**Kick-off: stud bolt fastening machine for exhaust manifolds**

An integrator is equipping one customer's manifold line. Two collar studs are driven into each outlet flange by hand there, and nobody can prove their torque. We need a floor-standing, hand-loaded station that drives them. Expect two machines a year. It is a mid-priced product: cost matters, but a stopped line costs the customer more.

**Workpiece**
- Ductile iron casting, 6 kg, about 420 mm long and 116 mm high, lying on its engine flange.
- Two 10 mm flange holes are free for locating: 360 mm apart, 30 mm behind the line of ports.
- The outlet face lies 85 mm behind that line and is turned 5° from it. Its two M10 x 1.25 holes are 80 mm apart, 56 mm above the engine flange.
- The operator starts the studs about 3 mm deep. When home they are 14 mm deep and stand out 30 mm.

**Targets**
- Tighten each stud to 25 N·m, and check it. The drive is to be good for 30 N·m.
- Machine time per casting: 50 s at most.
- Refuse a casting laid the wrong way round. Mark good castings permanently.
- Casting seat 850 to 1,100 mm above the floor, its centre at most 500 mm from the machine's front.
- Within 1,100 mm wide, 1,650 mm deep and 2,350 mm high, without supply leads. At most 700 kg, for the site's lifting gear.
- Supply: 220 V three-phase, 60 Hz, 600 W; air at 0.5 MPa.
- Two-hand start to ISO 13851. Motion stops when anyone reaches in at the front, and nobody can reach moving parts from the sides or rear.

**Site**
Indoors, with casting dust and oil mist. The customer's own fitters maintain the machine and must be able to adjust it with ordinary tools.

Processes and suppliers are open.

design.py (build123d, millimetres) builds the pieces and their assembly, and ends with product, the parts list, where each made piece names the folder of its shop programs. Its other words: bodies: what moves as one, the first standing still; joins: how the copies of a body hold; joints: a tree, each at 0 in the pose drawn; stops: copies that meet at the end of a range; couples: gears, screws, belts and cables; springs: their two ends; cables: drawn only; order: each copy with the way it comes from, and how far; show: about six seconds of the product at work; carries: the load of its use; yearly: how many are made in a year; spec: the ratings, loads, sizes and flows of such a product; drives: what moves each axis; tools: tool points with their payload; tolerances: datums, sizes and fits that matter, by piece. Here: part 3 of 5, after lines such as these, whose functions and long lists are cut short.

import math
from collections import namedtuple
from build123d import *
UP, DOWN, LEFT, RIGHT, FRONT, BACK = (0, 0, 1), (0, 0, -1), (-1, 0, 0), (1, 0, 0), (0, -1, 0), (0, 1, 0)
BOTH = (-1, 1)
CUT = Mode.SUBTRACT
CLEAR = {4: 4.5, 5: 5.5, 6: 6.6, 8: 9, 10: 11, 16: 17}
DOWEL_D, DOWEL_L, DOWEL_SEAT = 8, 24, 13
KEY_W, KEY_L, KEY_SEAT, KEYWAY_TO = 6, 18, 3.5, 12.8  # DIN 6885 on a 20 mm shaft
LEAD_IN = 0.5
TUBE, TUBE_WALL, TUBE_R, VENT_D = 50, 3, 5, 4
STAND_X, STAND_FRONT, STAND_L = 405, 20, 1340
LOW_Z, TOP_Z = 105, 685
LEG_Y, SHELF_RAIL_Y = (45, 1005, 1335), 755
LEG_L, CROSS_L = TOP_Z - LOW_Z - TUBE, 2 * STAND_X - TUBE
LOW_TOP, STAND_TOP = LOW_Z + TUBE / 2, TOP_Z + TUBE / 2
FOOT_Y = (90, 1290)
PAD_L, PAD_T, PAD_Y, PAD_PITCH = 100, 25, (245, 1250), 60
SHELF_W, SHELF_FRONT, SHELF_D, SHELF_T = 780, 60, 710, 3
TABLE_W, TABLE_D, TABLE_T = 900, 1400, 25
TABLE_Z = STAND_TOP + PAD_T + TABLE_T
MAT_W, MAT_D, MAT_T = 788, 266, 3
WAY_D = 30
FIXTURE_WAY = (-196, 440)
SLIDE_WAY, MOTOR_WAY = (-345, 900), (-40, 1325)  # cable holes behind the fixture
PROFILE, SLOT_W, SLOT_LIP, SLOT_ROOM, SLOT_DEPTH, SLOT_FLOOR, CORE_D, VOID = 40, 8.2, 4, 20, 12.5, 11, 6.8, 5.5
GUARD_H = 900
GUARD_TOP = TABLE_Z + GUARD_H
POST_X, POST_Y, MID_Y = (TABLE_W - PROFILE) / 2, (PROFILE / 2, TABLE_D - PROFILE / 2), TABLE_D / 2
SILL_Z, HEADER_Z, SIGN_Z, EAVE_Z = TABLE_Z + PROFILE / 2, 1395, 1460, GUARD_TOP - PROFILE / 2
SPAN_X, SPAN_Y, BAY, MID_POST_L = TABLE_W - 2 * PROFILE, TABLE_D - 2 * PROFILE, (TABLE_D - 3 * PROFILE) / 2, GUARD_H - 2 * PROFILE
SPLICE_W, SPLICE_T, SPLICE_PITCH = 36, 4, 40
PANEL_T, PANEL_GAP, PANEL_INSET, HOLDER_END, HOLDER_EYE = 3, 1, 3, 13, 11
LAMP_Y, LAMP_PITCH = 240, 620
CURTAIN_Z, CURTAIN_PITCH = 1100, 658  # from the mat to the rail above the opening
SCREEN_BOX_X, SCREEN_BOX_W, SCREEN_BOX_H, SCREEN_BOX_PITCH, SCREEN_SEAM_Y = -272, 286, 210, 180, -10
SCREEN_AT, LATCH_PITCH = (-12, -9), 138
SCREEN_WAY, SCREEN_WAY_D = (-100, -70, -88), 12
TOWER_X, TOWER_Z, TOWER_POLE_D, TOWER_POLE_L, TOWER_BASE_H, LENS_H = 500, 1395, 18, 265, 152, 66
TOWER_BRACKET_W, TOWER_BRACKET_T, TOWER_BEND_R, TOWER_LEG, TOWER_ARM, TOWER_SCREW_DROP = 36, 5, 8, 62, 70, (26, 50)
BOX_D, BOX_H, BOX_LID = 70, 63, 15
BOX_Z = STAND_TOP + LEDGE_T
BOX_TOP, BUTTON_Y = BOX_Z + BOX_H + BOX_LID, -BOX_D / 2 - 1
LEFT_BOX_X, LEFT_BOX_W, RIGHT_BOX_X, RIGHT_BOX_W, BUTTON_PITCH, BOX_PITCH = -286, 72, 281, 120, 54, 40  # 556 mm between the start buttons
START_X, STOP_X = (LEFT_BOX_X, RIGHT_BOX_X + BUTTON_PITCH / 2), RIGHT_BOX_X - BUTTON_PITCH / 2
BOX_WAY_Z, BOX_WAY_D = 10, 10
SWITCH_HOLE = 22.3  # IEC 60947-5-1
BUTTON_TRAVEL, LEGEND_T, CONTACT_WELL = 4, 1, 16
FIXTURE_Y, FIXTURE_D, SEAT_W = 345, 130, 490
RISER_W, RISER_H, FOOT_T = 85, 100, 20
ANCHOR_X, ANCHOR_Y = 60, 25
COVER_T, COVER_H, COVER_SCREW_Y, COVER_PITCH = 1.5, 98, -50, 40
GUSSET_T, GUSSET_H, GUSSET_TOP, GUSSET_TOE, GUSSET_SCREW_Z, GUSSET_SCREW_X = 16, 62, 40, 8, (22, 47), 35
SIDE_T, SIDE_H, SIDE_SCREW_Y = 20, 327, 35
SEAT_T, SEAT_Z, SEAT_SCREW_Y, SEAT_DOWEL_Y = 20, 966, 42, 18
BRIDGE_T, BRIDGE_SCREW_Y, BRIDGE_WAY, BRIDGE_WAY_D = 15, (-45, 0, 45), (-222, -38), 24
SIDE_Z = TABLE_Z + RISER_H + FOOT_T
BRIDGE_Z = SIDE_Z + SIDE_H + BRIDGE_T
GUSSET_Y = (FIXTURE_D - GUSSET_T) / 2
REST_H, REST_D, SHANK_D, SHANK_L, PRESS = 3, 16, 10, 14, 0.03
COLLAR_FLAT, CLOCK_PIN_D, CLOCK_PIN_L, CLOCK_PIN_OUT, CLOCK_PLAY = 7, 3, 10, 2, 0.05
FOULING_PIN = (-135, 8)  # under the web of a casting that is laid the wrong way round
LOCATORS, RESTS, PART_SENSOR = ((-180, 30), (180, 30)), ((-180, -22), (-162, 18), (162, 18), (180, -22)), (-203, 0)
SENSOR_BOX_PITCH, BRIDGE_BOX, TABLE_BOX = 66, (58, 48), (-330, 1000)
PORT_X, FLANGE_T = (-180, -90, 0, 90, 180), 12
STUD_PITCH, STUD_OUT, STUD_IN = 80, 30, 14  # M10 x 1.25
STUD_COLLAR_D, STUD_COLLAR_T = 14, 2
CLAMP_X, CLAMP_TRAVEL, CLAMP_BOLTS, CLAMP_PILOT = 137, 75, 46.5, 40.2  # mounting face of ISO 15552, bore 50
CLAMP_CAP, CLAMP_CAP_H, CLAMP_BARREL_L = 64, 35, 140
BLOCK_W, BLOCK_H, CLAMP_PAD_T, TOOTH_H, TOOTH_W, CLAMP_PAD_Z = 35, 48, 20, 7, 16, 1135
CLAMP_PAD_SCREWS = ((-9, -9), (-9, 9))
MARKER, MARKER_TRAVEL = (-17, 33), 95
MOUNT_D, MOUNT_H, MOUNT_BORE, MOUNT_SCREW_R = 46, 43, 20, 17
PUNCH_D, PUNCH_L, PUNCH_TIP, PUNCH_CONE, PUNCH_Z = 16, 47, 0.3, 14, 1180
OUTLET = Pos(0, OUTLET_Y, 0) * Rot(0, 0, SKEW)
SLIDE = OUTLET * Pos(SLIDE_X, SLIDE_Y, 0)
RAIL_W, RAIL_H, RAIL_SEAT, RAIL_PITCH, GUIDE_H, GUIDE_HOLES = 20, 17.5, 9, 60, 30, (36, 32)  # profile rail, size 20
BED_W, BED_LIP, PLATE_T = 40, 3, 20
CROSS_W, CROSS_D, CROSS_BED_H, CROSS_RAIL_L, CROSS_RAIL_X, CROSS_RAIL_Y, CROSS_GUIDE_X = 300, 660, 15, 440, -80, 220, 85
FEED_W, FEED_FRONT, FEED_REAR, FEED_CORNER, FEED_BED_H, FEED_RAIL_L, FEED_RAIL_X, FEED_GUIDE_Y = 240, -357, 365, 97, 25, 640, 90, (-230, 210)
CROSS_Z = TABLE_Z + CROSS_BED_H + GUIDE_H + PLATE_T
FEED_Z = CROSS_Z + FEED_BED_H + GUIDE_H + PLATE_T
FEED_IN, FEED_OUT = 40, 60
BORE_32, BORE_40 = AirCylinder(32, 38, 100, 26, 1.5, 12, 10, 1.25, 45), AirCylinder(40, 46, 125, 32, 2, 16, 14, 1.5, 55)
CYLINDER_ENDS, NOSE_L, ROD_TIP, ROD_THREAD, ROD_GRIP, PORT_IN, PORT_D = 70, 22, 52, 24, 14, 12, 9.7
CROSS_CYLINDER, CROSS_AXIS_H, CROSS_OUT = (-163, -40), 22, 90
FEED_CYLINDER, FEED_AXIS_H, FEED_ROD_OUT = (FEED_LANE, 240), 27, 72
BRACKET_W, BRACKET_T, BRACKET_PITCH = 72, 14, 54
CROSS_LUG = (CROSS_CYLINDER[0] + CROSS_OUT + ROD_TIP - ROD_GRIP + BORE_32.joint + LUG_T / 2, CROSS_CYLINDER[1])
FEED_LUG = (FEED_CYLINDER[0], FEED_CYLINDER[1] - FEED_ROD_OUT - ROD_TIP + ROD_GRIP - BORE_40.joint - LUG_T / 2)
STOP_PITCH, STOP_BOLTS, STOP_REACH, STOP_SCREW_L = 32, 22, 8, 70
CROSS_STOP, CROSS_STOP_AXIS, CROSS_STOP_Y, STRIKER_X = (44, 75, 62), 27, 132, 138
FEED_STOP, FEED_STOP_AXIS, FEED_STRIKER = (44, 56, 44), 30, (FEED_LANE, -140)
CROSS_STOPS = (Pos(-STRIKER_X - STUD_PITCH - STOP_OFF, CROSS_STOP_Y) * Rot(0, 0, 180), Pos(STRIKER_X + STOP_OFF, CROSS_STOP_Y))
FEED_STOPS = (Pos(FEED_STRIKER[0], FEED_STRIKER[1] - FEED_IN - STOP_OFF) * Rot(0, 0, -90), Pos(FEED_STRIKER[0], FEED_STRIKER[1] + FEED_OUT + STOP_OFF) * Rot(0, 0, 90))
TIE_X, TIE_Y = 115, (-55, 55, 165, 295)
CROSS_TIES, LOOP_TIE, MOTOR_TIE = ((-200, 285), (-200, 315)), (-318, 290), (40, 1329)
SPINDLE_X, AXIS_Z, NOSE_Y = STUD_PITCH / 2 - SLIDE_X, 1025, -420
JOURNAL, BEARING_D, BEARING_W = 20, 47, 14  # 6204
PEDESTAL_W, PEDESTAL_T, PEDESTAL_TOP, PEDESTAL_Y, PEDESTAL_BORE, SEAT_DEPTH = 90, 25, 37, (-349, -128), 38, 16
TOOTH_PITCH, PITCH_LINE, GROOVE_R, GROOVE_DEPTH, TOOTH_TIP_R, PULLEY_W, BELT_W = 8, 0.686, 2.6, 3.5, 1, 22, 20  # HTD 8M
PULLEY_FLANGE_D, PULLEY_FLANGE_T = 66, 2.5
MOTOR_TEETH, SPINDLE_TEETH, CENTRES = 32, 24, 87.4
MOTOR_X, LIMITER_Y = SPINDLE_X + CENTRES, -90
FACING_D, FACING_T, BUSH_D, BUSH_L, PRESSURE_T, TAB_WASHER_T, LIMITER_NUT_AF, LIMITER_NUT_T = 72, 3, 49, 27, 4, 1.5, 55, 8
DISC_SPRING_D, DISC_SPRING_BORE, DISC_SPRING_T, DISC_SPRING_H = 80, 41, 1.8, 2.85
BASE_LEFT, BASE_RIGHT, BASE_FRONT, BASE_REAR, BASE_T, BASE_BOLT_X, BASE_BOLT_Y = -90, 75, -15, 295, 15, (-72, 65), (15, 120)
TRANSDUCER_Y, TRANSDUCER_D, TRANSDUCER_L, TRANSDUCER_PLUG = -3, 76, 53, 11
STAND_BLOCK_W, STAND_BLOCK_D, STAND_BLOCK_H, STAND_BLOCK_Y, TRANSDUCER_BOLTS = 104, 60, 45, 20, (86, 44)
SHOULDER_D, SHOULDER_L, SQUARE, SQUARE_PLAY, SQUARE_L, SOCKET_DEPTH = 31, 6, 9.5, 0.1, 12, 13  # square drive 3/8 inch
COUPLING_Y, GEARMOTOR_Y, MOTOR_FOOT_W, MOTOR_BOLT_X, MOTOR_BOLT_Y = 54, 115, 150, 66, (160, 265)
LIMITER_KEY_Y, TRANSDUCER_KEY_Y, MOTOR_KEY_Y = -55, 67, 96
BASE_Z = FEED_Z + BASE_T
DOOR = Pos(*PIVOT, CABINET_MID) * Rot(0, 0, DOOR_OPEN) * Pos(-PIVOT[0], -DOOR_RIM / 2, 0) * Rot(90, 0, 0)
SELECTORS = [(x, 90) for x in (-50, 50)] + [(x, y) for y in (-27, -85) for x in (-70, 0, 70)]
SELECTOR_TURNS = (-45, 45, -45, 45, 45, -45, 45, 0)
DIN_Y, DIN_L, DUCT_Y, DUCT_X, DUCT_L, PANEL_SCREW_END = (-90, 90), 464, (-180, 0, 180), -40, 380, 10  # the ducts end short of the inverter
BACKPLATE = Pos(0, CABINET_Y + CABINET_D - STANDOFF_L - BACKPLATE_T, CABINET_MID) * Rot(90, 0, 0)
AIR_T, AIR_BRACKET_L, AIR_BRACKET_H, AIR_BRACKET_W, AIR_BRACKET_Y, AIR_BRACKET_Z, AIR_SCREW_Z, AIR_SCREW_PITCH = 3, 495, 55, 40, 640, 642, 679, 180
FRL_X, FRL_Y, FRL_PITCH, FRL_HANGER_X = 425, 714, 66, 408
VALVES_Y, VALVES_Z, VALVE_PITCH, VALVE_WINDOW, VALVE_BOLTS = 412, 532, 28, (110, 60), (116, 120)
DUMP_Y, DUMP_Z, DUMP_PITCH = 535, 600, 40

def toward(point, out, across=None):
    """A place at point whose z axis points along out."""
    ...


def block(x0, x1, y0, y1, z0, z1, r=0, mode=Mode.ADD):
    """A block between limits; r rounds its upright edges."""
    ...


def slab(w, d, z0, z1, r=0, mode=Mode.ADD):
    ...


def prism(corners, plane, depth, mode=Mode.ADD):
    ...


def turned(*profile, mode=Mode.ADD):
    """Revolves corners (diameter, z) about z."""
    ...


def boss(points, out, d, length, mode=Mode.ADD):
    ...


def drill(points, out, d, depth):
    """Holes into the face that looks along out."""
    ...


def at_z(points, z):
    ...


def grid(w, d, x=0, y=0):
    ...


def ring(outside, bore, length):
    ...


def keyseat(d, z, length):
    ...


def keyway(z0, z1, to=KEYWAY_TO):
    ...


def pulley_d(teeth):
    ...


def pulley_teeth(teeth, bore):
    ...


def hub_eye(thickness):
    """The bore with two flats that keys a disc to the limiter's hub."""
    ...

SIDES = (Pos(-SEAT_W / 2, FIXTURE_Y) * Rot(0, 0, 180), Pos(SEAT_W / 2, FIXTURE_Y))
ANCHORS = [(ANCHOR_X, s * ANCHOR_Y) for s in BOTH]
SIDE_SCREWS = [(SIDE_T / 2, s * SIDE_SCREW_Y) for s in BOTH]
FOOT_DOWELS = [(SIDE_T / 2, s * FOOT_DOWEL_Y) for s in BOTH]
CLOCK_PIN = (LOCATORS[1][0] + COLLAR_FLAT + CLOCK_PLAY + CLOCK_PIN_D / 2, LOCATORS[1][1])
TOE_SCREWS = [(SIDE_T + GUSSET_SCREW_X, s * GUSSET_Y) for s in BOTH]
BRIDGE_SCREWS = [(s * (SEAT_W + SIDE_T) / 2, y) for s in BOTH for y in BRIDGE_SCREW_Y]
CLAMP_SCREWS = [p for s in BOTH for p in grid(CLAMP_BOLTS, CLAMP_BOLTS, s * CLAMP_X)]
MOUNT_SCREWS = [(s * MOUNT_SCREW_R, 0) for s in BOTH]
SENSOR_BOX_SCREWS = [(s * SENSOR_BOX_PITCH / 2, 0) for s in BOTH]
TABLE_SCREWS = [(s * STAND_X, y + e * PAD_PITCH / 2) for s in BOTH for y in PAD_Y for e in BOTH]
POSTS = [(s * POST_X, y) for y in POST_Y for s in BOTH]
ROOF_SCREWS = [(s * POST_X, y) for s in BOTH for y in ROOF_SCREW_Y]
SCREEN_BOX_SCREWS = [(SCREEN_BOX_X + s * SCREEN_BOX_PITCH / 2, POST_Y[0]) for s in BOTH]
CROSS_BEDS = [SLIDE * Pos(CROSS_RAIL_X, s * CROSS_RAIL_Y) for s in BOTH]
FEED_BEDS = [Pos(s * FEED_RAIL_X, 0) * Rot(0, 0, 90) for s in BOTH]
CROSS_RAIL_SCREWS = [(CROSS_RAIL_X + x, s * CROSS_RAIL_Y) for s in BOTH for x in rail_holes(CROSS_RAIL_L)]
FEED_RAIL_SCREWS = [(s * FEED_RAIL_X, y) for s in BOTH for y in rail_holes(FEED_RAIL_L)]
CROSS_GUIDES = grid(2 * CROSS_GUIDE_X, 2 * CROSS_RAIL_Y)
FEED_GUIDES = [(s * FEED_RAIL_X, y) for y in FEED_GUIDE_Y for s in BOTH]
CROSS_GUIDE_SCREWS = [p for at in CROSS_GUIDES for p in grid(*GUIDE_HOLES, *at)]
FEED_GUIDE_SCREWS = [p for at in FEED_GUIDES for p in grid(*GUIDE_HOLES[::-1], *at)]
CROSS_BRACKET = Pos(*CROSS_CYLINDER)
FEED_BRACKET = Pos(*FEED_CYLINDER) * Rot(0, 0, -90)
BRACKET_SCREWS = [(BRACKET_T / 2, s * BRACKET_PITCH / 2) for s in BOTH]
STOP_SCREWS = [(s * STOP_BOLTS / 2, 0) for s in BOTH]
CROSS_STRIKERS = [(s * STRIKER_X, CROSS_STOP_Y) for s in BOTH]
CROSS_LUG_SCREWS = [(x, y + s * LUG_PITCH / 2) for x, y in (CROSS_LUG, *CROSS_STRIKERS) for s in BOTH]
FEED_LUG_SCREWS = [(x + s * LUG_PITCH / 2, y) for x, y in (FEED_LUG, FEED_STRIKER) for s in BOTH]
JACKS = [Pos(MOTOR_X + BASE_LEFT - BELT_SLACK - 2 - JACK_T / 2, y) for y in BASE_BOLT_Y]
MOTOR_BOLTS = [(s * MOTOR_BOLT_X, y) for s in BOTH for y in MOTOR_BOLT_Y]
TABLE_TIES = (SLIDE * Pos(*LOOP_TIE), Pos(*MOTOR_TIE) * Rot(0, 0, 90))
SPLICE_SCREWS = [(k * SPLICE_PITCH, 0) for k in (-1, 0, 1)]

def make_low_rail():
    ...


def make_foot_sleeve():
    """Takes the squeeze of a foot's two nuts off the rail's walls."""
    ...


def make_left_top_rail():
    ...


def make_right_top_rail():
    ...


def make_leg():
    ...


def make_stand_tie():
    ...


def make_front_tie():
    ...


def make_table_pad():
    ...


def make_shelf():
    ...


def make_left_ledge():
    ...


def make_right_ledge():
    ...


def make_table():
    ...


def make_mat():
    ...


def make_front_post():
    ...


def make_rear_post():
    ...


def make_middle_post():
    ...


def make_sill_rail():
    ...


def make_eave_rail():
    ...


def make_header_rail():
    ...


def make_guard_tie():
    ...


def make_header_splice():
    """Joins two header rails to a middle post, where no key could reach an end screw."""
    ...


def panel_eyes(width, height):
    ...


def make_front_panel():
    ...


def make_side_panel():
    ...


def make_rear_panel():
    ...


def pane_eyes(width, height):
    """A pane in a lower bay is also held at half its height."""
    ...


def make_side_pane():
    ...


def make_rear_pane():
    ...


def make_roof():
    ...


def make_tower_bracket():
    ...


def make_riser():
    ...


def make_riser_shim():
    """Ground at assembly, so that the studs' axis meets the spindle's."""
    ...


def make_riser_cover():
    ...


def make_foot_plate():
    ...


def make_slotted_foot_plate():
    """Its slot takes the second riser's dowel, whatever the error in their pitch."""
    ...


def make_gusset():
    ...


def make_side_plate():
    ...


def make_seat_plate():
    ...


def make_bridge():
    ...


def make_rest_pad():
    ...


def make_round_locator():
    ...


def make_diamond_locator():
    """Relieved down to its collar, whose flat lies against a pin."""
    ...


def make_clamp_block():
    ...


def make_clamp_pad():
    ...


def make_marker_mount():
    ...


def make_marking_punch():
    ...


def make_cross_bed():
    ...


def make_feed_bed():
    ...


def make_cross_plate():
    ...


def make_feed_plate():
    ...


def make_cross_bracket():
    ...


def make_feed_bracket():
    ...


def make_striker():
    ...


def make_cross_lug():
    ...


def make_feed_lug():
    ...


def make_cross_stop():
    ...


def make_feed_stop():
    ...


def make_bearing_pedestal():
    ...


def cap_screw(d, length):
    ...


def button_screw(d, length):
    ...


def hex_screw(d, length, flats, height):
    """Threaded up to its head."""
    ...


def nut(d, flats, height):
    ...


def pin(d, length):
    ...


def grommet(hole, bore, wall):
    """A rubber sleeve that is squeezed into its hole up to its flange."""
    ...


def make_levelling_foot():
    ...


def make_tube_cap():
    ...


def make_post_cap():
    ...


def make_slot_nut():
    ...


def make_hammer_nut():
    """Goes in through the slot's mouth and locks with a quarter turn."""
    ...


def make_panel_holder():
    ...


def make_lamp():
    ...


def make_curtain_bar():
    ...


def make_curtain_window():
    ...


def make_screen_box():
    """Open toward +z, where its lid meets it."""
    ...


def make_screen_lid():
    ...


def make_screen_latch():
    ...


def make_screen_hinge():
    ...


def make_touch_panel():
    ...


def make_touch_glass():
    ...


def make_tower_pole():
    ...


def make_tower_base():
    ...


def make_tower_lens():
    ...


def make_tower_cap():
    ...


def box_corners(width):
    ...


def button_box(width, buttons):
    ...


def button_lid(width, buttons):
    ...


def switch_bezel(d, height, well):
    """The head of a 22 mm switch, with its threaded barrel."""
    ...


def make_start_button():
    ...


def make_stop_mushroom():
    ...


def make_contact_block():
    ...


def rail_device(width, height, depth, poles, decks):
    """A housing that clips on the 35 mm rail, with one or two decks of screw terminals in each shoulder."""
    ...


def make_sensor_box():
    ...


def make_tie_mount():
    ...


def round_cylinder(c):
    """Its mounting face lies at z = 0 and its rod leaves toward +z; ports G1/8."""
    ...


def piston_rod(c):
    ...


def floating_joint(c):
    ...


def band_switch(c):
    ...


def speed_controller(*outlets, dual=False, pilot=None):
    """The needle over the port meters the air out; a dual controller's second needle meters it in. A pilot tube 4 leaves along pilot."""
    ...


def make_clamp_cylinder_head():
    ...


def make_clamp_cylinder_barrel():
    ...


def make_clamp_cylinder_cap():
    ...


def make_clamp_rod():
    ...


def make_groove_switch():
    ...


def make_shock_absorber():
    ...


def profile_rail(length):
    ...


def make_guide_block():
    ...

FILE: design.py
# Bought drive parts; z runs to the rear along the shaft, and y points down


def make_gearmotor():
    foot = AXIS_Z - BASE_Z
    with BuildPart() as part:
        with BuildSketch(Plane.XZ):
            with BuildLine():
                Polyline((29, 20), (27, 0), (0, 0), (0, 255), (52, 255), (64, 243), (64, 200), (53, 200), (53, 110), (65, 110), (65, 98), (62, 98), (62, 62))
                Spline((62, 62), (50, 34), (29, 20), tangents=((0, -1), (-1, -0.4)))
            make_face()
        revolve(axis=Axis.Z)
        with Locations((0, 0, 155)):
            with PolarLocations(56, 28):
                Box(12, 3, 90)
        prism([(-50, 20), (50, 20), (56, foot - 14), (-56, foot - 14)], Plane.XY.offset(52), 50)
        for z in (58, 94):
            prism([(-58, -14), (58, -14), (64, 10), (70, foot - 14), (-70, foot - 14), (-64, 10)], Plane.XY.offset(z), 8)
        prism([(50, 100), (foot - 14, 100), (foot - 14, 160), (70, 112)], Plane.YZ.offset(-45), 90)
        block(-MOTOR_FOOT_W / 2, MOTOR_FOOT_W / 2, foot - 14, foot, 30, 165, 2)
        block(-36, 36, -100, -50, 125, 200, 5)
        block(-38, 38, -102, -92, 123, 202, 3)
        boss([(36, -74, 160)], RIGHT, 22, 22)
        boss([(0, -76, 125)], DOWN, 22, 3)
        boss([(x, -102, z) for x, z in grid(62, 65, 0, 162.5)], FRONT, 7, 2)
        block(60, 65, -18, 18, 212, 240, 1)
        with PolarLocations(64, 4, 45):
            with Locations((0, 0, 100)):
                Cylinder(8, 24)
        with BuildSketch(Plane.XY.offset(83)):
            with PolarLocations(64, 4, 45):
                RegularPolygon(5, 6, major_radius=False)
        extrude(amount=5)
        with Locations((0, 0, 255)):
            with PolarLocations(32, 12):
                Box(28, 5, 4, mode=CUT)
        drill([(x, foot, y - GEARMOTOR_Y) for x, y in MOTOR_BOLTS], BACK, CLEAR[8], 14)
        turned((0, 0), (25.1, 0), (25.1, 20), (40.1, 20), (40.1, 34), (0, 34), mode=CUT)
    return part.part


def make_gearmotor_shaft():
    with BuildPart() as part:
        turned((0, -32), (21, -32), (22, -31.5), (22, -5), (25, -5), (25, 20.05), (40, 20.05), (40, 33.95), (0, 33.95))
        keyseat(22, -19, KEY_L)
    return part.part


def make_coupling():
    with BuildPart() as part:
        turned((JOURNAL, 0), (56, 0), (56, 22), (50, 22), (50, 34), (56, 34), (56, 56), (22, 56), (22, 28), (JOURNAL, 28))
        keyway(0, 28)
        keyway(28, 56, KEYWAY_TO + 1)
    return part.part


def make_transducer():
    foot, middle, d = AXIS_Z - BASE_Z - STAND_BLOCK_H, STAND_BLOCK_Y - TRANSDUCER_Y, TRANSDUCER_D
    with BuildPart() as part:
        turned((0, 0), (d - 4, 0), (d, 2), (d, TRANSDUCER_L - 2), (d - 4, TRANSDUCER_L), (0, TRANSDUCER_L))
        block(-28, 28, 0, foot, 3, TRANSDUCER_L - 3)
        block(-STAND_BLOCK_W / 2, STAND_BLOCK_W / 2, foot - 10, foot, middle - STAND_BLOCK_D / 2, middle + STAND_BLOCK_D / 2)
        block(-18, 18, -48, -20, 0, 30, 2)
        drill([(x, foot, z) for x, z in grid(*TRANSDUCER_BOLTS, 0, middle)], BACK, CLEAR[6], 10)
        turned((0, 0), (25.1, 0), (25.1, 12), (40.1, 12), (40.1, 41), (25.1, 41), (25.1, TRANSDUCER_L), (0, TRANSDUCER_L), mode=CUT)
    return part.part


def make_transducer_plug():
    with BuildPart() as part:
        turned((0, 0), (22, 0), (22, 4), (16, 4), (16, 10), (20, 10), (20, 22), (17, 24), (15, 42), (18, 42), (18, 50), (0, 50))
    return part.part


def make_transducer_shaft():
    collar = COUPLING_Y - TRANSDUCER_Y
    with BuildPart() as part:
        turned((0, 0), (25, 0), (25, 12.05), (40, 12.05), (40, 40.95), (25, 40.95), (25, collar), (JOURNAL, collar), (JOURNAL, collar + 26), (0, collar + 26))
        slab(SQUARE, SQUARE, -SQUARE_L, 0, 1)
        chamfer(part.edges().group_by(Axis.Z)[0], LEAD_IN)
        keyseat(JOURNAL, TRANSDUCER_KEY_Y - TRANSDUCER_Y, KEY_L)
    return part.part


def make_disc_spring():
    """Two in series, each set 0.95 under its free height: 1700 N on two facings, which slip at 33 N m, or 25 N m at the spindle.
    At 530 N/mm, 0.1 mm of wear costs 3% of that, and the nut locks in steps of 2%."""
    d, bore, t, h = DISC_SPRING_D, DISC_SPRING_BORE, DISC_SPRING_T, DISC_SPRING_H
    with BuildPart() as part:
        turned((d, 0), (d, t), (bore + 3, h), (bore, h), (bore, h - t), (d - 3, 0))
    return part.part


def make_spindle_pulley():
    with BuildPart() as part:
        pulley_teeth(SPINDLE_TEETH, JOURNAL)
        for z, s in ((0, -1), (PULLEY_W, 1)):
            turned((JOURNAL, z), (PULLEY_FLANGE_D - 5, z), (PULLEY_FLANGE_D, z + s * 0.5), (PULLEY_FLANGE_D, z + s * PULLEY_FLANGE_T), (JOURNAL, z + s * PULLEY_FLANGE_T))
        keyway(-PULLEY_FLANGE_T, PULLEY_W + PULLEY_FLANGE_T)
    return part.part


def make_tab_washer():
    with BuildPart() as part:
        boss([(0, 0, 0)], UP, 58, TAB_WASHER_T)
        with Locations((0, 0, TAB_WASHER_T / 2)):
            with PolarLocations(30, 8):
                Box(10, 8, TAB_WASHER_T)
        hub_eye(TAB_WASHER_T)
    return part.part


def make_belt():
    small, large = pulley_d(SPINDLE_TEETH) / 2, pulley_d(MOTOR_TEETH) / 2
    lean = math.asin((large - small) / CENTRES)
    with BuildPart() as part:
        for back, mode in ((2.4, Mode.ADD), (0, CUT)):
            a, b = [(x - (r + back) * math.sin(lean), (r + back) * math.cos(lean)) for x, r in ((0, small), (CENTRES, large))]
            with BuildSketch():
                with BuildLine():
                    Line(a, b)
                    ThreePointArc(b, (CENTRES + large + back, 0), (b[0], -b[1]))
                    Line((b[0], -b[1]), (a[0], -a[1]))
                    ThreePointArc((a[0], -a[1]), (-small - back, 0), a)
                make_face()
            extrude(amount=BELT_W, mode=mode)
    return part.part


# Workpiece


def make_stud():
    """Its collar seats on the outlet flange and takes the tightening torque."""
    with BuildPart() as part:
        turned((0, -STUD_IN), (8, -STUD_IN), (10, 1 - STUD_IN), (10, 0), (STUD_COLLAR_D, 0), (STUD_COLLAR_D, STUD_COLLAR_T), (10, STUD_COLLAR_T),
               (10, STUD_OUT - 1), (8, STUD_OUT), (0, STUD_OUT))
    return part.part


def make_manifold():
    """Five ports on the engine flange gather into an outlet whose flange faces the spindle."""
    base = SEAT_Z + REST_H
    log = [(-200, 30, 8, 8), (-185, 33, 21, 20), (-140, 36, 22, 22), (-90, 41, 23, 25), (-40, 57, 25, 29), (10, 75, 28, 33), (50, 71, 27, 33), (95, 53, 25, 29),
           (140, 38, 23, 24), (185, 29, 21, 18), (204, 22, 8, 7)]  # x, height, half width, half height
    outlet = Plane(Pos(0, -FIXTURE_Y, -base) * OUTLET * toward((0, 0, AXIS_Z), FRONT, RIGHT))
    studs, bolts = [(s * STUD_PITCH / 2, 0) for s in BOTH], [(s * 30, 46) for s in BOTH]
    with BuildPart() as part:
        for x, z, w, h in log:
            with BuildSketch(Plane.YZ.offset(x)):
                with Locations((0, z)):
                    Ellipse(w + 0.5, h)
        loft()
        for x, (lean, top) in zip(PORT_X, ((4, 34), (4, 44), (4, 78), (-26, 70), (-6, 30))):
            for shift, z, r in ((0, 2, 21), (lean / 5, top / 2, 19), (lean, top, 17)):
                with BuildSketch(Plane.XY.offset(z)):
                    with Locations((x + shift, 0)):
                        Circle(r)
            loft()
        with BuildSketch() as flange:
            with Locations(*[(x, 0) for x in PORT_X]):
                Polygon((-31, -12), (-9, -42), (9, -42), (31, -12), (31, 12), (9, 42), (-9, 42), (-31, 12), align=None)
            fillet(flange.vertices(), 8)
            with Locations((135, -8)):
                Rectangle(60, 26)
        extrude(amount=FLANGE_T)
        with BuildSketch(outlet) as face:
            Polygon((-58, -14), (58, -14), (38, 60), (-38, 60), align=None)
            fillet(face.vertices(), 11)
        extrude(amount=STUD_IN + 2)
        boss([outlet.from_local_coords((4, 22, 1))], outlet.z_dir, 47, 80)
        boss([(s * (CLAMP_X + 9), 0, 40) for s in BOTH], UP, 18, CLAMP_PAD_Z - CLAMP_PAD_T - TOOTH_H - CLAMP_TRAVEL - base - 40)
        boss([(*MARKER, 80)], UP, 12, PUNCH_Z - MARKER_TRAVEL - base - 80)
        for x, y, low, top in ((-182, 8, 36, 72), (-90, 10, 48, 96), (178, 14, 28, 92)):
            with Locations((x, y, low)):
                Cone(13, 8, top - low, align=(Align.CENTER, Align.CENTER, Align.MIN))
        prism([(90, 60), (176, 28), (176, 86), (150, 80), (90, 80)], Plane.XZ.offset(-24), 5)
        prism([(8, 4), (84, 4), (60, 70), (8, 70)], Plane.XZ.offset(-12), 5)
        prism([(0, 6), (-22.5, 6), (-20.5, 45), (-27, 62), (-30, 76), (0, 76)], Plane.YZ.offset(3), 3)
        block(146, 176, -17, 3, 40, 56, 3)
        boss([outlet.from_local_coords((*p, 1)) for p in bolts], outlet.z_dir, 20, STUD_IN + 6)
        prism([(36, 8), (58, 8), (58, 18), (44, 58), (36, 58)], Plane(outlet.from_local_coords((-1, 0, 0)), outlet.y_dir, outlet.x_dir), 6)
        drill([(x, 0, 0) for x in PORT_X], DOWN, 28, 22)
        drill([(x, y, 0) for x in PORT_X for y in (-33, 30)], DOWN, 10, FLANGE_T)
        drill([outlet.from_local_coords((4, 22, 0))], -outlet.z_dir, 37, 84)
        drill([outlet.from_local_coords((*p, 0)) for p in studs], -outlet.z_dir, 10, STUD_IN + 2)
        drill([outlet.from_local_coords((*p, 0)) for p in bolts], -outlet.z_dir, 10, STUD_IN + 7)
    return part.part


# Places

ALONG_Y, HALF_TURN, QUARTER_TURN = Rot(-90, 0, 0), Rot(0, 0, 180), Rot(0, 0, 90)


def each(piece, places):
    return [place * piece for place in places]


def seated(points, out=UP, frame=Location()):
    return [frame * toward(p, out) for p in points]


def upright(point, out):
    """A place on a wall that looks along out; its y axis points up."""
    return toward(point, out, Vector(UP).cross(Vector(out)))


def on_spindle(y):
    return SLIDE * Pos(SPINDLE_X, y, AXIS_Z) * ALONG_Y


def on_motor(y):
    return SLIDE * Pos(MOTOR_X, y, AXIS_Z) * ALONG_Y

def bays(low, high):
    """The four side openings and the rear one between two rails: place, width, height."""
    z, height = (low + high) / 2, high - low - PROFILE
    sides = [(upright((s * POST_X, MID_Y + e * (BAY + PROFILE) / 2, z), (s, 0, 0)), BAY, height) for s in BOTH for e in BOTH]
    return [*sides, (upright((0, POST_Y[1], z), BACK), SPAN_X, height)]


def ports(ram, c):
    return [ram * toward((c.outside / 2 - 2, 0, z), RIGHT, DOWN) for z in (-PORT_IN, PORT_IN - c.stroke - CYLINDER_ENDS)]


def bands(ram, c, *strokes):
    return [ram * Pos(0, 0, out - c.stroke - CYLINDER_ENDS / 2) * HALF_TURN for out in strokes]


HEADERS = [(upright((0, POST_Y[0], (SIGN_Z + EAVE_Z) / 2), FRONT), SPAN_X, EAVE_Z - SIGN_Z - PROFILE), *bays(HEADER_Z, EAVE_Z)]
PANELS = [place * Pos(0, 0, PROFILE / 2 - PANEL_INSET) for place, _, _ in HEADERS]
PANES = [place * Pos(0, 0, PROFILE / 2 - PANEL_INSET) for place, _, _ in bays(SILL_Z, HEADER_Z)]
HOLDERS = [place * toward((x, math.copysign(h / 2, y), 0), (0, -y, 0), RIGHT) for place, w, h in HEADERS + bays(SILL_Z, HEADER_Z) for x, y in panel_eyes(w, h)]
# Each lower pane has two more holders, on its posts
HOLDERS += [place * toward((s * w / 2, 0, 0), (-s, 0, 0), BACK) for place, w, _ in bays(SILL_Z, HEADER_Z) for s in BOTH]
STAND_TIES = [(y, LOW_Z) for y in (*LEG_Y, SHELF_RAIL_Y)] + [(y, TOP_Z) for y in LEG_Y[1:]]
GUARD_TIES = [(POST_Y[0], SIGN_Z), (POST_Y[0], EAVE_Z), *[(POST_Y[1], z) for z in (SILL_Z, HEADER_Z, EAVE_Z)], (LAMP_Y, EAVE_Z)]
SIDE_RAIL_ENDS = [(e, z) for z in (HEADER_Z, SILL_Z, EAVE_Z) for e in BOTH]
SPLICES = [upright((s * SPAN_X / 2, MID_Y, HEADER_Z), (-s, 0, 0)) for s in BOTH]
CURTAINS = [toward((s * SPAN_X / 2, POST_Y[0], CURTAIN_Z), (-s, 0, 0), UP) for s in BOTH]
LAMP = toward((0, LAMP_Y, GUARD_TOP - PROFILE), DOWN, RIGHT)
LAMP_NUTS = [LAMP * Pos(s * LAMP_PITCH / 2, 0) for s in BOTH]
SCREEN = upright((SCREEN_BOX_X, SCREEN_SEAM_Y, GUARD_TOP + PANEL_T + SCREEN_BOX_H / 2), FRONT)
TOWER = Pos(TOWER_X, POST_Y[0], TOWER_Z)
LENSES = [TOWER * Pos(0, 0, TOWER_POLE_L + TOWER_BASE_H + k * LENS_H) for k in range(5)]
TOWER_SCREWS = [toward((TABLE_W / 2, POST_Y[0], TOWER_Z - drop), RIGHT, UP) for drop in TOWER_SCREW_DROP]
BOXES = ((LEFT_BOX_X, LEFT_BOX_W), (RIGHT_BOX_X, RIGHT_BOX_W))
STARTS, STOP = [Pos(x, BUTTON_Y, BOX_TOP) for x in START_X], Pos(STOP_X, BUTTON_Y, BOX_TOP)
KNOBS = [DOOR * Pos(*p, LEGEND_T) * Rot(0, 0, turn) for p, turn in zip(SELECTORS, SELECTOR_TURNS)]
SEAT, BRIDGE = Pos(0, FIXTURE_Y, SEAT_Z), Pos(0, FIXTURE_Y, BRIDGE_Z)
CLAMPS = [BRIDGE * Pos(s * CLAMP_X, 0) for s in BOTH]
CLAMP_PADS = [Pos(s * CLAMP_X, FIXTURE_Y, CLAMP_PAD_Z) * Rot(0, 0, 90 - 90 * s) for s in BOTH]
MARKER_RAM = BRIDGE * toward((*MARKER, MOUNT_H), DOWN, BACK)
CROSS_RAM = SLIDE * CROSS_BRACKET * toward((0, 0, TABLE_Z + CROSS_AXIS_H), RIGHT, BACK)
FEED_RAM = SLIDE * FEED_BRACKET * toward((0, 0, CROSS_Z + FEED_AXIS_H), RIGHT, UP)
CLAMP_PORTS = [c * toward((CLAMP_CAP / 2, 0, z + CLAMP_CAP_H / 2), RIGHT, way) for c in CLAMPS for z, way in ((0, FRONT), (CLAMP_CAP_H + CLAMP_BARREL_L, BACK))]
CLAMP_SWITCHES = [c * Pos(0, 0, CLAMP_CAP_H + CLAMP_BARREL_L - 20 - down) for down in (CLAMP_TRAVEL, 0) for c in CLAMPS]
MARKER_PORTS, MARKER_SWITCHES = [p * Rot(0, 0, -90) for p in ports(MARKER_RAM, BORE_32)], bands(MARKER_RAM * HALF_TURN, BORE_32, MARKER_TRAVEL, 0)
CROSS_PORTS, CROSS_SWITCHES = ports(CROSS_RAM, BORE_32), bands(CROSS_RAM, BORE_32, CROSS_OUT, CROSS_OUT - STUD_PITCH)
FEED_PORTS, FEED_SWITCHES = [p * QUARTER_TURN for p in ports(FEED_RAM, BORE_40)], bands(FEED_RAM * Rot(0, 0, -90), BORE_40, FEED_ROD_OUT + FEED_IN, FEED_ROD_OUT - FEED_OUT)
SENSOR_BOXES = [BRIDGE * Pos(*BRIDGE_BOX), Pos(*TABLE_BOX, TABLE_Z)]
TIES = [*(SLIDE * Pos(TIE_X, y, FEED_Z) for y in TIE_Y), *(SLIDE * Pos(*p, CROSS_Z) for p in CROSS_TIES), *(tie * Pos(0, 0, TABLE_Z) for tie in TABLE_TIES)]
STOP_AXES = [SLIDE * stop * Pos(0, 0, z) for stops, z in ((CROSS_STOPS, TABLE_Z + CROSS_STOP_AXIS), (FEED_STOPS, CROSS_Z + FEED_STOP_AXIS)) for stop in stops]
STOP_TIP = -CROSS_STOP[0] / 2 - STOP_REACH
AIR_SET = Pos(FRL_X, FRL_Y, AIR_BRACKET_Z)
VALVES = upright((STAND_X - TUBE / 2, VALVES_Y, VALVES_Z), RIGHT)
VALVE_ROW = [VALVES * Pos((k - 1.5) * VALVE_PITCH, 0) for k in range(4)]
DUMP = upright((STAND_X - TUBE / 2 - AIR_T, DUMP_Y, DUMP_Z), LEFT)
JACK_AXES = [SLIDE * jack * Pos(0, 0, FEED_Z + BASE_T / 2) for jack in JACKS]
DEVICES = {  # x, rail, width, height, depth, poles, decks; the inverter has 80 mm free below and 98 above
    "Controller": (-160, 1, 140, 90, 72, 13, 2), "Power supply": (-60, 1, 40, 90, 105, 3, 1), "Breaker": (0, 1, 54, 82, 75, 5, 1), "Contactor": (60, 1, 50, 78, 88, 5, 1),
    "Inverter": (195, 1, 70, 120, 130, 7, 1), "Terminal strip": (-120, 0, 220, 80, 66, 21, 2), "Safety relay": (50, 0, 100, 100, 95, 9, 2), "Amplifier": (130, 0, 40, 78, 90, 3, 1)}
CONTACTOR_PITCH = 60


def device(name, shift=0):
    x, rail, *size = DEVICES[name]
    return BACKPLATE * Pos(x + shift, DIN_Y[rail]) * rail_device(*size)


if __name__ == "__main__":
    assembly = Compound(children=[
        # Stand and table
        *each(make_low_rail(), [Pos(s * STAND_X, STAND_FRONT, LOW_Z) * ALONG_Y for s in BOTH]),  # Low rail
        *each(make_foot_sleeve(), [Pos(s * STAND_X, y, LOW_Z - TUBE / 2) for s in BOTH for y in FOOT_Y]),  # Foot sleeve
        Pos(-STAND_X, STAND_FRONT, TOP_Z) * ALONG_Y * make_left_top_rail(),  # Left top rail-1
        Pos(STAND_X, STAND_FRONT, TOP_Z) * ALONG_Y * make_right_top_rail(),  # Right top rail-1
        *each(make_leg(), [Pos(s * STAND_X, y, LOW_TOP) * Rot(0, 0, 90 - 90 * s) for s in BOTH for y in LEG_Y]),  # Leg
        *each(make_stand_tie(), [upright((-CROSS_L / 2, y, z), RIGHT) for y, z in STAND_TIES]),  # Stand tie
        upright((-CROSS_L / 2, LEG_Y[0], TOP_Z), RIGHT) * make_front_tie(),  # Front tie-1
        *each(make_table_pad(), [Pos(s * STAND_X, y, STAND_TOP) for s in BOTH for y in PAD_Y]),  # Table pad
        Pos(0, SHELF_FRONT, LOW_TOP) * make_shelf(),  # Shelf-1
        Pos(LEFT_BOX_X, BUTTON_Y, STAND_TOP) * make_left_ledge(),  # Left ledge-1
        Pos(RIGHT_BOX_X, BUTTON_Y, STAND_TOP) * make_right_ledge(),  # Right ledge-1
        *each(make_tube_cap(), [upright((s * STAND_X, y, z), out) for z in (LOW_Z, TOP_Z) for s in BOTH for y, out in ((STAND_FRONT, FRONT), (STAND_FRONT + STAND_L, BACK))]),  # Tube cap
        *each(make_levelling_foot(), [Pos(s * STAND_X, y, 0) for s in BOTH for y in FOOT_Y]),  # Levelling foot
        *each(nut(16, 24, 14.8), [toward((s * STAND_X, y, LOW_Z + e * TUBE / 2), (0, 0, e), RIGHT) for e in BOTH for s in BOTH for y in FOOT_Y]),  # Foot nut
        Pos(0, 0, TABLE_Z) * make_table(),  # Table-1
        *each(cap_screw(10, 30), seated(at_z(TABLE_SCREWS, TABLE_Z - 11))),  # Table screw
        *each(grommet(WAY_D, WAY_D - 4, TABLE_T), seated(at_z((FIXTURE_WAY, SLIDE_WAY, MOTOR_WAY), TABLE_Z - TABLE_T), DOWN)),  # Table grommet
        Pos(0, MAT_D / 2 + 1, TABLE_Z) * make_mat(),  # Mat-1
        # Guard
        *each(make_front_post(), [Pos(*p, TABLE_Z) for p in POSTS[:2]]),  # Front post
        *each(make_rear_post(), [Pos(*p, TABLE_Z) for p in POSTS[2:]]),  # Rear post
        *each(cap_screw(8, 40), seated(at_z(POSTS, TABLE_Z - TABLE_T), DOWN)),  # Post screw
        *each(make_middle_post(), [Pos(s * POST_X, MID_Y, TABLE_Z + PROFILE) for s in BOTH]),  # Middle post
        *each(make_sill_rail(), [Pos(s * POST_X, PROFILE, SILL_Z) * ALONG_Y for s in BOTH]),  # Sill rail
        *each(make_eave_rail(), [Pos(s * POST_X, PROFILE, EAVE_Z) * ALONG_Y for s in BOTH]),  # Eave rail
        *each(make_header_rail(), [Pos(s * POST_X, y, HEADER_Z) * ALONG_Y for s in BOTH for y in (PROFILE, MID_Y + PROFILE / 2)]),  # Header rail
        *each(make_header_splice(), SPLICES),  # Header splice
        *each(make_slot_nut(), [splice * Pos(x, y) * Rot(0, 0, 90 * (x == 0)) for splice in SPLICES for x, y in SPLICE_SCREWS]),  # Splice nut
        *each(button_screw(5, 12), [splice * Pos(*p, SPLICE_T) for splice in SPLICES for p in SPLICE_SCREWS]),  # Splice screw
        *each(make_guard_tie(), [upright((-SPAN_X / 2, y, z), RIGHT) for y, z in GUARD_TIES]),  # Guard tie
        *each(button_screw(8, 20), [toward((s * (SPAN_X / 2 + SLOT_LIP), y, z), (s, 0, 0)) for y, z in GUARD_TIES for s in BOTH]),  # Tie screw
        *each(button_screw(8, 20), [toward((s * POST_X, MID_Y + e * (SPAN_Y / 2 + SLOT_LIP), z), (0, e, 0)) for s in BOTH for e, z in SIDE_RAIL_ENDS]),  # Side rail screw
        *each(button_screw(8, 20), [toward((s * POST_X, MID_Y, TABLE_Z + GUARD_H / 2 + e * (MID_POST_L / 2 + SLOT_LIP)), (0, 0, e)) for s in BOTH for e in BOTH]),  # Middle post screw
        *each(make_post_cap(), [Pos(*p, GUARD_TOP) for p in POSTS]),  # Post cap
        *each(make_panel_holder(), HOLDERS),  # Panel holder
        PANELS[0] * make_front_panel(),  # Front panel-1
        *each(make_side_panel(), PANELS[1:5]),  # Side panel
        PANELS[5] * make_rear_panel(),  # Rear panel-1
        *each(button_screw(5, 16), [panel * Pos(*p) for panel, (_, w, h) in zip(PANELS, HEADERS) for p in panel_eyes(w, h)]),  # Panel screw
        *each(make_side_pane(), PANES[:4]),  # Side pane
        PANES[4] * make_rear_pane(),  # Rear pane-1
        *each(button_screw(5, 16), [pane * Pos(*p) for pane, (_, w, h) in zip(PANES, bays(SILL_Z, HEADER_Z)) for p in pane_eyes(w, h)]),  # Pane screw
        Pos(0, 0, GUARD_TOP) * make_roof(),  # Roof-1
        *each(make_slot_nut(), [Pos(*p, GUARD_TOP) * QUARTER_TURN for p in ROOF_SCREWS]),  # Roof nut
        *each(button_screw(5, 12), seated(at_z(ROOF_SCREWS, GUARD_TOP + PANEL_T))),  # Roof screw
        LAMP * make_lamp(),  # Lamp-1
        *each(make_hammer_nut(), LAMP_NUTS),  # Lamp nut
        *each(button_screw(5, 12), [place * Pos(0, 0, 3) for place in LAMP_NUTS]),  # Lamp screw
        *each(make_curtain_bar(), CURTAINS),  # Curtain bar
        *each(make_curtain_window(), CURTAINS),  # Curtain window
        *each(make_slot_nut(), [bar * Pos(s * CURTAIN_PITCH / 2, 0) for bar in CURTAINS for s in BOTH]),  # Curtain nut
        *each(button_screw(5, 20), [bar * Pos(s * CURTAIN_PITCH / 2, 0, 10) for bar in CURTAINS for s in BOTH]),  # Curtain screw
        # Screen and signal tower
        SCREEN * make_screen_box(),  # Screen box-1
        SCREEN * make_screen_lid(),  # Screen lid-1
        *each(make_screen_latch(), [SCREEN * Pos(SCREEN_BOX_W / 2, s * LATCH_PITCH / 2) for s in BOTH]),  # Screen latch
        *each(make_screen_hinge(), [SCREEN * Pos(-SCREEN_BOX_W / 2 - 3, s * LATCH_PITCH / 2) for s in BOTH]),  # Screen hinge
        *each(make_slot_nut(), [Pos(*p, GUARD_TOP) for p in SCREEN_BOX_SCREWS]),  # Screen nut
        *each(button_screw(5, 16), seated(at_z(SCREEN_BOX_SCREWS, GUARD_TOP + PANEL_T + 3))),  # Screen screw
        SCREEN * toward(SCREEN_WAY, DOWN) * grommet(SCREEN_WAY_D, 7, 6),  # Screen grommet-1
        SCREEN * Pos(*SCREEN_AT, 22) * make_touch_panel(),  # Touch panel-1
        SCREEN * Pos(*SCREEN_AT, 22) * make_touch_glass(),  # Touch face-1
        Pos(TABLE_W / 2, POST_Y[0], TOWER_Z) * make_tower_bracket(),  # Tower bracket-1
        *each(make_slot_nut(), TOWER_SCREWS),  # Tower nut
        *each(button_screw(5, 12), [place * Pos(0, 0, TOWER_BRACKET_T) for place in TOWER_SCREWS]),  # Tower screw
        TOWER * make_tower_pole(),  # Tower pole-1
        *each(nut(TOWER_POLE_D, 26, 9), [TOWER, TOWER * toward((0, 0, -TOWER_BRACKET_T), DOWN)]),  # Pole nut
        TOWER * Pos(0, 0, TOWER_POLE_L) * make_tower_base(),  # Tower base-1
        LENSES[0] * make_tower_lens(),  # Blue lens-1
        LENSES[1] * make_tower_lens(),  # Green lens-1
        LENSES[2] * make_tower_lens(),  # Amber lens-1
        LENSES[3] * make_tower_lens(),  # Red lens-1
        LENSES[4] * make_tower_cap(),  # Tower cap-1
        # Two-hand control
        Pos(LEFT_BOX_X, BUTTON_Y, BOX_Z) * button_box(LEFT_BOX_W, [0]),  # Left box-1
        Pos(LEFT_BOX_X, BUTTON_Y, BOX_TOP) * button_lid(LEFT_BOX_W, [0]),  # Left box lid-1
        Pos(RIGHT_BOX_X, BUTTON_Y, BOX_Z) * button_box(RIGHT_BOX_W, [s * BUTTON_PITCH / 2 for s in BOTH]),  # Right box-1
        Pos(RIGHT_BOX_X, BUTTON_Y, BOX_TOP) * button_lid(RIGHT_BOX_W, [s * BUTTON_PITCH / 2 for s in BOTH]),  # Right box lid-1
        *each(button_screw(4, 8), [Pos(x + s * BOX_PITCH / 2, BUTTON_Y, BOX_Z + 3) for x, _ in BOXES for s in BOTH]),  # Box screw
        *each(grommet(BOX_WAY_D, 4.5, 6), seated([(x, BUTTON_Y + BOX_D / 2, BOX_Z + BOX_WAY_Z) for x in (*START_X, STOP_X)], BACK)),  # Box grommet
        *each(button_screw(4, 20), [Pos(x, BUTTON_Y, BOX_TOP - 3) * Pos(*p) for x, w in BOXES for p in box_corners(w)]),  # Lid screw
        *each(switch_bezel(46, 21, 38), STARTS),  # Start bezel
        *each(make_start_button(), STARTS),  # Start button
        STOP * ring(44, SWITCH_HOLE, LEGEND_T),  # Stop ring-1
        STOP * Pos(0, 0, LEGEND_T) * switch_bezel(30, 22, 24),  # Stop bezel-1
        STOP * Pos(0, 0, LEGEND_T) * make_stop_mushroom(),  # Stop mushroom-1
        *each(make_contact_block(), [place * Pos(0, 0, -3) for place in (*STARTS, STOP)]),  # Button contact
        # Fixture
        *each(make_riser_shim(), [side * Pos(0, 0, TABLE_Z) for side in SIDES]),  # Riser shim
        *each(make_riser(), [side * Pos(0, 0, TABLE_Z) for side in SIDES]),  # Riser
        *each(make_riser_cover(), [Pos(s * SEAT_W / 2, FIXTURE_Y, TABLE_Z + RISER_H / 2) * Rot(0, 90 - 90 * s, 0) for s in BOTH]),  # Riser cover
        *each(button_screw(5, 8),
              [toward((s * (SEAT_W / 2 + RISER_W + COVER_T), FIXTURE_Y + COVER_SCREW_Y, TABLE_Z + (RISER_H + e * COVER_PITCH) / 2), (s, 0, 0)) for s in BOTH for e in BOTH]),  # Cover screw
        *each(pin(DOWEL_D, DOWEL_L), [side * Pos(ANCHOR_X, 0, z - DOWEL_L / 2) for z in (TABLE_Z, TABLE_Z + RISER_H) for side in SIDES]),  # Riser dowel
        SIDES[0] * Pos(0, 0, SIDE_Z - FOOT_T) * make_foot_plate(),  # Foot plate-1
        SIDES[1] * Pos(0, 0, SIDE_Z - FOOT_T) * make_slotted_foot_plate(),  # Slotted foot plate-1
        *each(pin(DOWEL_D, DOWEL_L), [side * Pos(*p, SIDE_Z - DOWEL_L / 2) for side in SIDES for p in FOOT_DOWELS]),  # Foot dowel
        *each(ring(20, 10.5, 2), [side * Pos(*p, SIDE_Z) for side in SIDES for p in ANCHORS]),  # Anchor washer
        *each(cap_screw(10, 140), [side * Pos(*p, SIDE_Z + 2) for side in SIDES for p in ANCHORS]),  # Anchor bolt
        *each(make_gusset(), [side * Pos(SIDE_T, s * GUSSET_Y, SIDE_Z) for side in SIDES for s in BOTH]),  # Gusset
        *each(make_side_plate(), [side * Pos(0, 0, SIDE_Z) for side in SIDES]),  # Side plate
        *each(cap_screw(8, 25), [place for side in SIDES for place in seated(at_z(SIDE_SCREWS, SIDE_Z - FOOT_T + 9), DOWN, side)]),  # Foot screw
        *each(cap_screw(6, 25), [place for side in SIDES for place in seated(at_z(TOE_SCREWS, SIDE_Z - FOOT_T + 7), DOWN, side)]),  # Toe screw
        *each(cap_screw(6, 25), [side * toward((7, s * GUSSET_Y, SIDE_Z + z), LEFT) for side in SIDES for s in BOTH for z in GUSSET_SCREW_Z]),  # Gusset screw
        SEAT * make_seat_plate(),  # Seat plate-1
        *each(pin(DOWEL_D, DOWEL_L), [side * toward((-DOWEL_L / 2, s * SEAT_DOWEL_Y, SEAT_Z - SEAT_T / 2), RIGHT) for side in SIDES for s in BOTH]),  # Seat dowel
        *each(cap_screw(8, 25), [side * toward((SIDE_T - 9, s * SEAT_SCREW_Y, SEAT_Z - SEAT_T / 2), RIGHT) for side in SIDES for s in BOTH]),  # Seat screw
        SEAT * Pos(*LOCATORS[0]) * make_round_locator(),  # Round locator-1
        SEAT * Pos(*LOCATORS[1]) * make_diamond_locator(),  # Diamond locator-1
        SEAT * Pos(*CLOCK_PIN, CLOCK_PIN_OUT - CLOCK_PIN_L) * pin(CLOCK_PIN_D, CLOCK_PIN_L),  # Clocking pin-1
        SEAT * Pos(*FOULING_PIN, -DOWEL_L / 2) * pin(DOWEL_D, DOWEL_L),  # Fouling pin-1
        *each(make_rest_pad(), [SEAT * Pos(*p) for p in RESTS]),  # Rest pad
        SEAT * Pos(*PART_SENSOR, REST_H - 56.5) * pin(12, 55),  # Part sensor-1
        SEAT * toward((*PART_SENSOR, -SEAT_T), DOWN) * nut(12, 18, 6),  # Part sensor nut-1
        BRIDGE * make_bridge(),  # Bridge-1
        *each(ring(20, 10.5, 2), [BRIDGE * Pos(*p) for p in BRIDGE_SCREWS]),  # Bridge washer
        *each(cap_screw(10, 35), [BRIDGE * Pos(*p, 2) for p in BRIDGE_SCREWS]),  # Bridge screw
        *each(make_sensor_box(), SENSOR_BOXES),  # Sensor box
        *each(cap_screw(4, 20), [box * Pos(*p, 13) for box in SENSOR_BOXES for p in SENSOR_BOX_SCREWS]),  # Sensor box screw
        SEAT * Pos(0, 0, REST_H) * make_manifold(),  # Manifold-1
        *each(make_stud(), [OUTLET * toward((s * STUD_PITCH / 2, 0, AXIS_Z), BACK) for s in BOTH]),  # Stud
        # Clamps and marker
        *each(make_clamp_cylinder_head(), CLAMPS),  # Clamp cylinder head
        *each(make_clamp_cylinder_barrel(), CLAMPS),  # Clamp cylinder barrel
        *each(make_clamp_cylinder_cap(), CLAMPS),  # Clamp cylinder cap
        *each(make_clamp_rod(), CLAMPS),  # Clamp rod
        *each(cap_screw(8, 20), seated(at_z(CLAMP_SCREWS, 8 - BRIDGE_T), DOWN, BRIDGE)),  # Clamp screw
        *each(make_groove_switch(), CLAMP_SWITCHES),  # Clamp switch
        *each(nut(18, 26, 9), [pad * Pos(0, 0, BLOCK_H) for pad in CLAMP_PADS]),  # Clamp nut
        *each(make_clamp_block(), CLAMP_PADS),  # Clamp block
        *each(make_clamp_pad(), CLAMP_PADS),  # Clamp pad
        *each(cap_screw(5, 25), [place for pad in CLAMP_PADS for place in seated(at_z(CLAMP_PAD_SCREWS, 6 - CLAMP_PAD_T), DOWN, pad)]),  # Pad screw
        BRIDGE * Pos(*MARKER) * make_marker_mount(),  # Marker mount-1
        *each(cap_screw(5, 20), seated(at_z(MOUNT_SCREWS, 5 - BRIDGE_T), DOWN, BRIDGE * Pos(*MARKER))),  # Mount screw
        *each(round_cylinder(BORE_32), [MARKER_RAM, CROSS_RAM]),  # Cylinder 32
        *each(piston_rod(BORE_32), [MARKER_RAM, CROSS_RAM * Pos(0, 0, CROSS_OUT)]),  # Rod 32
        *each(nut(10, 16, 5), [ram * Pos(0, 0, out + ROD_TIP - ROD_GRIP - 5) for ram, out in ((MARKER_RAM, 0), (CROSS_RAM, CROSS_OUT))]),  # Rod nut 32
        Pos(MARKER[0], FIXTURE_Y + MARKER[1], PUNCH_Z) * make_marking_punch(),  # Marking punch-1
        *each(band_switch(BORE_32), MARKER_SWITCHES + CROSS_SWITCHES),  # Switch 32
        CLAMP_PORTS[0] * speed_controller(LEFT, RIGHT, pilot=FRONT),  # Branch check controller-1
        CLAMP_PORTS[1] * speed_controller(LEFT, RIGHT, pilot=FRONT),  # Branch controller-1
        *each(speed_controller(RIGHT, pilot=LEFT), [CLAMP_PORTS[2], MARKER_PORTS[0]]),  # Check controller
        *each(speed_controller(RIGHT, pilot=LEFT), [CLAMP_PORTS[3], MARKER_PORTS[1]]),  # Speed controller
        *each(speed_controller(RIGHT, dual=True), CROSS_PORTS + FEED_PORTS),  # Dual controller
        # Cross slide
        *each(make_cross_bed(), [bed * Pos(0, 0, TABLE_Z) for bed in CROSS_BEDS]),  # Cross bed
        *each(profile_rail(CROSS_RAIL_L), [bed * Pos(0, 0, TABLE_Z + CROSS_BED_H) for bed in CROSS_BEDS]),  # Cross rail
        *each(cap_screw(5, 35), seated(at_z(CROSS_RAIL_SCREWS, TABLE_Z + CROSS_BED_H + RAIL_SEAT), UP, SLIDE)),  # Cross rail screw
        *each(make_guide_block(), [SLIDE * Pos(*p, TABLE_Z + CROSS_BED_H) for p in CROSS_GUIDES]),  # Cross carriage
        SLIDE * Pos(0, 0, CROSS_Z) * make_cross_plate(),  # Cross plate-1
        *each(cap_screw(5, 16), seated(at_z(CROSS_GUIDE_SCREWS, CROSS_Z - 9), UP, SLIDE)),  # Cross plate screw
        SLIDE * CROSS_BRACKET * Pos(0, 0, TABLE_Z) * make_cross_bracket(),  # Cross bracket-1
        *each(cap_screw(6, 45), seated(at_z(BRACKET_SCREWS, TABLE_Z + 2 * CROSS_AXIS_H - 9), UP, SLIDE * CROSS_BRACKET)),  # Cross bracket screw
        CROSS_RAM * Pos(0, 0, BRACKET_T) * nut(BORE_32.nose, 32, 7),  # Cross cylinder nut-1
        CROSS_RAM * Pos(0, 0, CROSS_OUT + ROD_TIP - ROD_GRIP) * floating_joint(BORE_32),  # Cross joint-1
        SLIDE * Pos(*CROSS_LUG, CROSS_Z - PLATE_T) * make_cross_lug(),  # Cross lug-1
        *each(make_striker(), [*(SLIDE * Pos(*p, CROSS_Z - PLATE_T) for p in CROSS_STRIKERS), SLIDE * Pos(*FEED_STRIKER, FEED_Z - PLATE_T) * QUARTER_TURN]),  # Striker
        *each(cap_screw(8, 25), seated(at_z(CROSS_LUG_SCREWS, CROSS_Z - 9), UP, SLIDE)),  # Cross lug screw
        *each(make_cross_stop(), [SLIDE * stop * Pos(0, 0, TABLE_Z) for stop in CROSS_STOPS]),  # Cross stop
        *each(cap_screw(8, 75), [SLIDE * stop * Pos(*p, TABLE_Z + CROSS_STOP[2]) for stop in CROSS_STOPS for p in STOP_SCREWS]),  # Cross stop bolt
        *each(hex_screw(10, STOP_SCREW_L, 16, 6.4), [stop * toward((STOP_TIP + STOP_SCREW_L, -STOP_PITCH / 2, 0), RIGHT) for stop in STOP_AXES]),  # Stop screw
        *each(nut(10, 16, 8.4), [stop * toward((CROSS_STOP[0] / 2, -STOP_PITCH / 2, 0), RIGHT) for stop in STOP_AXES]),  # Stop nut
        *each(make_shock_absorber(), [stop * toward((STOP_TIP + 0.5, STOP_PITCH / 2, 0), RIGHT) for stop in STOP_AXES]),  # Shock absorber
        *each(nut(12, 18, 6), [stop * toward((CROSS_STOP[0] / 2, STOP_PITCH / 2, 0), RIGHT) for stop in STOP_AXES]),  # Absorber nut
        # Feed slide
        *each(make_feed_bed(), [SLIDE * bed * Pos(0, 0, CROSS_Z) for bed in FEED_BEDS]),  # Feed bed
        *each(profile_rail(FEED_RAIL_L), [SLIDE * bed * Pos(0, 0, CROSS_Z + FEED_BED_H) for bed in FEED_BEDS]),  # Feed rail
        *each(cap_screw(5, 45), seated(at_z(FEED_RAIL_SCREWS, CROSS_Z + FEED_BED_H + RAIL_SEAT), UP, SLIDE)),  # Feed rail screw
        *each(make_guide_block(), [SLIDE * Pos(*p, CROSS_Z + FEED_BED_H) * QUARTER_TURN for p in FEED_GUIDES]),  # Feed carriage
        SLIDE * Pos(0, 0, FEED_Z) * make_feed_plate(),  # Feed plate-1
        *each(cap_screw(5, 16), seated(at_z(FEED_GUIDE_SCREWS, FEED_Z - 9), UP, SLIDE)),  # Feed plate screw
        SLIDE * FEED_BRACKET * Pos(0, 0, CROSS_Z) * make_feed_bracket(),  # Feed bracket-1
        *each(cap_screw(6, 55), seated(at_z(BRACKET_SCREWS, CROSS_Z + 2 * FEED_AXIS_H - 9), UP, SLIDE * FEED_BRACKET)),  # Feed bracket screw
        FEED_RAM * round_cylinder(BORE_40),  # Cylinder 40-1

        FEED_RAM * Pos(0, 0, FEED_ROD_OUT) * piston_rod(BORE_40),  # Rod 40-1
        FEED_RAM * Pos(0, 0, FEED_ROD_OUT + ROD_TIP - ROD_GRIP - 7) * nut(14, 21, 7),  # Rod nut 40-1
        *each(band_switch(BORE_40), FEED_SWITCHES),  # Switch 40
        FEED_RAM * Pos(0, 0, BRACKET_T) * nut(BORE_40.nose, 41, 7),  # Feed cylinder nut-1
        FEED_RAM * Pos(0, 0, FEED_ROD_OUT + ROD_TIP - ROD_GRIP) * floating_joint(BORE_40),  # Feed joint-1
        SLIDE * Pos(*FEED_LUG, FEED_Z - PLATE_T) * QUARTER_TURN * make_feed_lug(),  # Feed lug-1
        *each(cap_screw(8, 25), seated(at_z(FEED_LUG_SCREWS, FEED_Z - 9), UP, SLIDE)),  # Feed lug screw
        *each(make_feed_stop(), [SLIDE * stop * Pos(0, 0, CROSS_Z) for stop in FEED_STOPS]),  # Feed stop
        *each(cap_screw(8, 60), [SLIDE * stop * Pos(*p, CROSS_Z + FEED_STOP[2]) for stop in FEED_STOPS for p in STOP_SCREWS]),  # Feed stop bolt
        *each(make_tie_mount(), TIES),  # Tie mount
        *each(button_screw(4, 8), [tie * Pos(0, 0, 2) for tie in TIES]),  # Tie mount screw
        # Spindle
        *each(make_bearing_pedestal(), [on_spindle(y) for y in PEDESTAL_Y]),  # Bearing pedestal
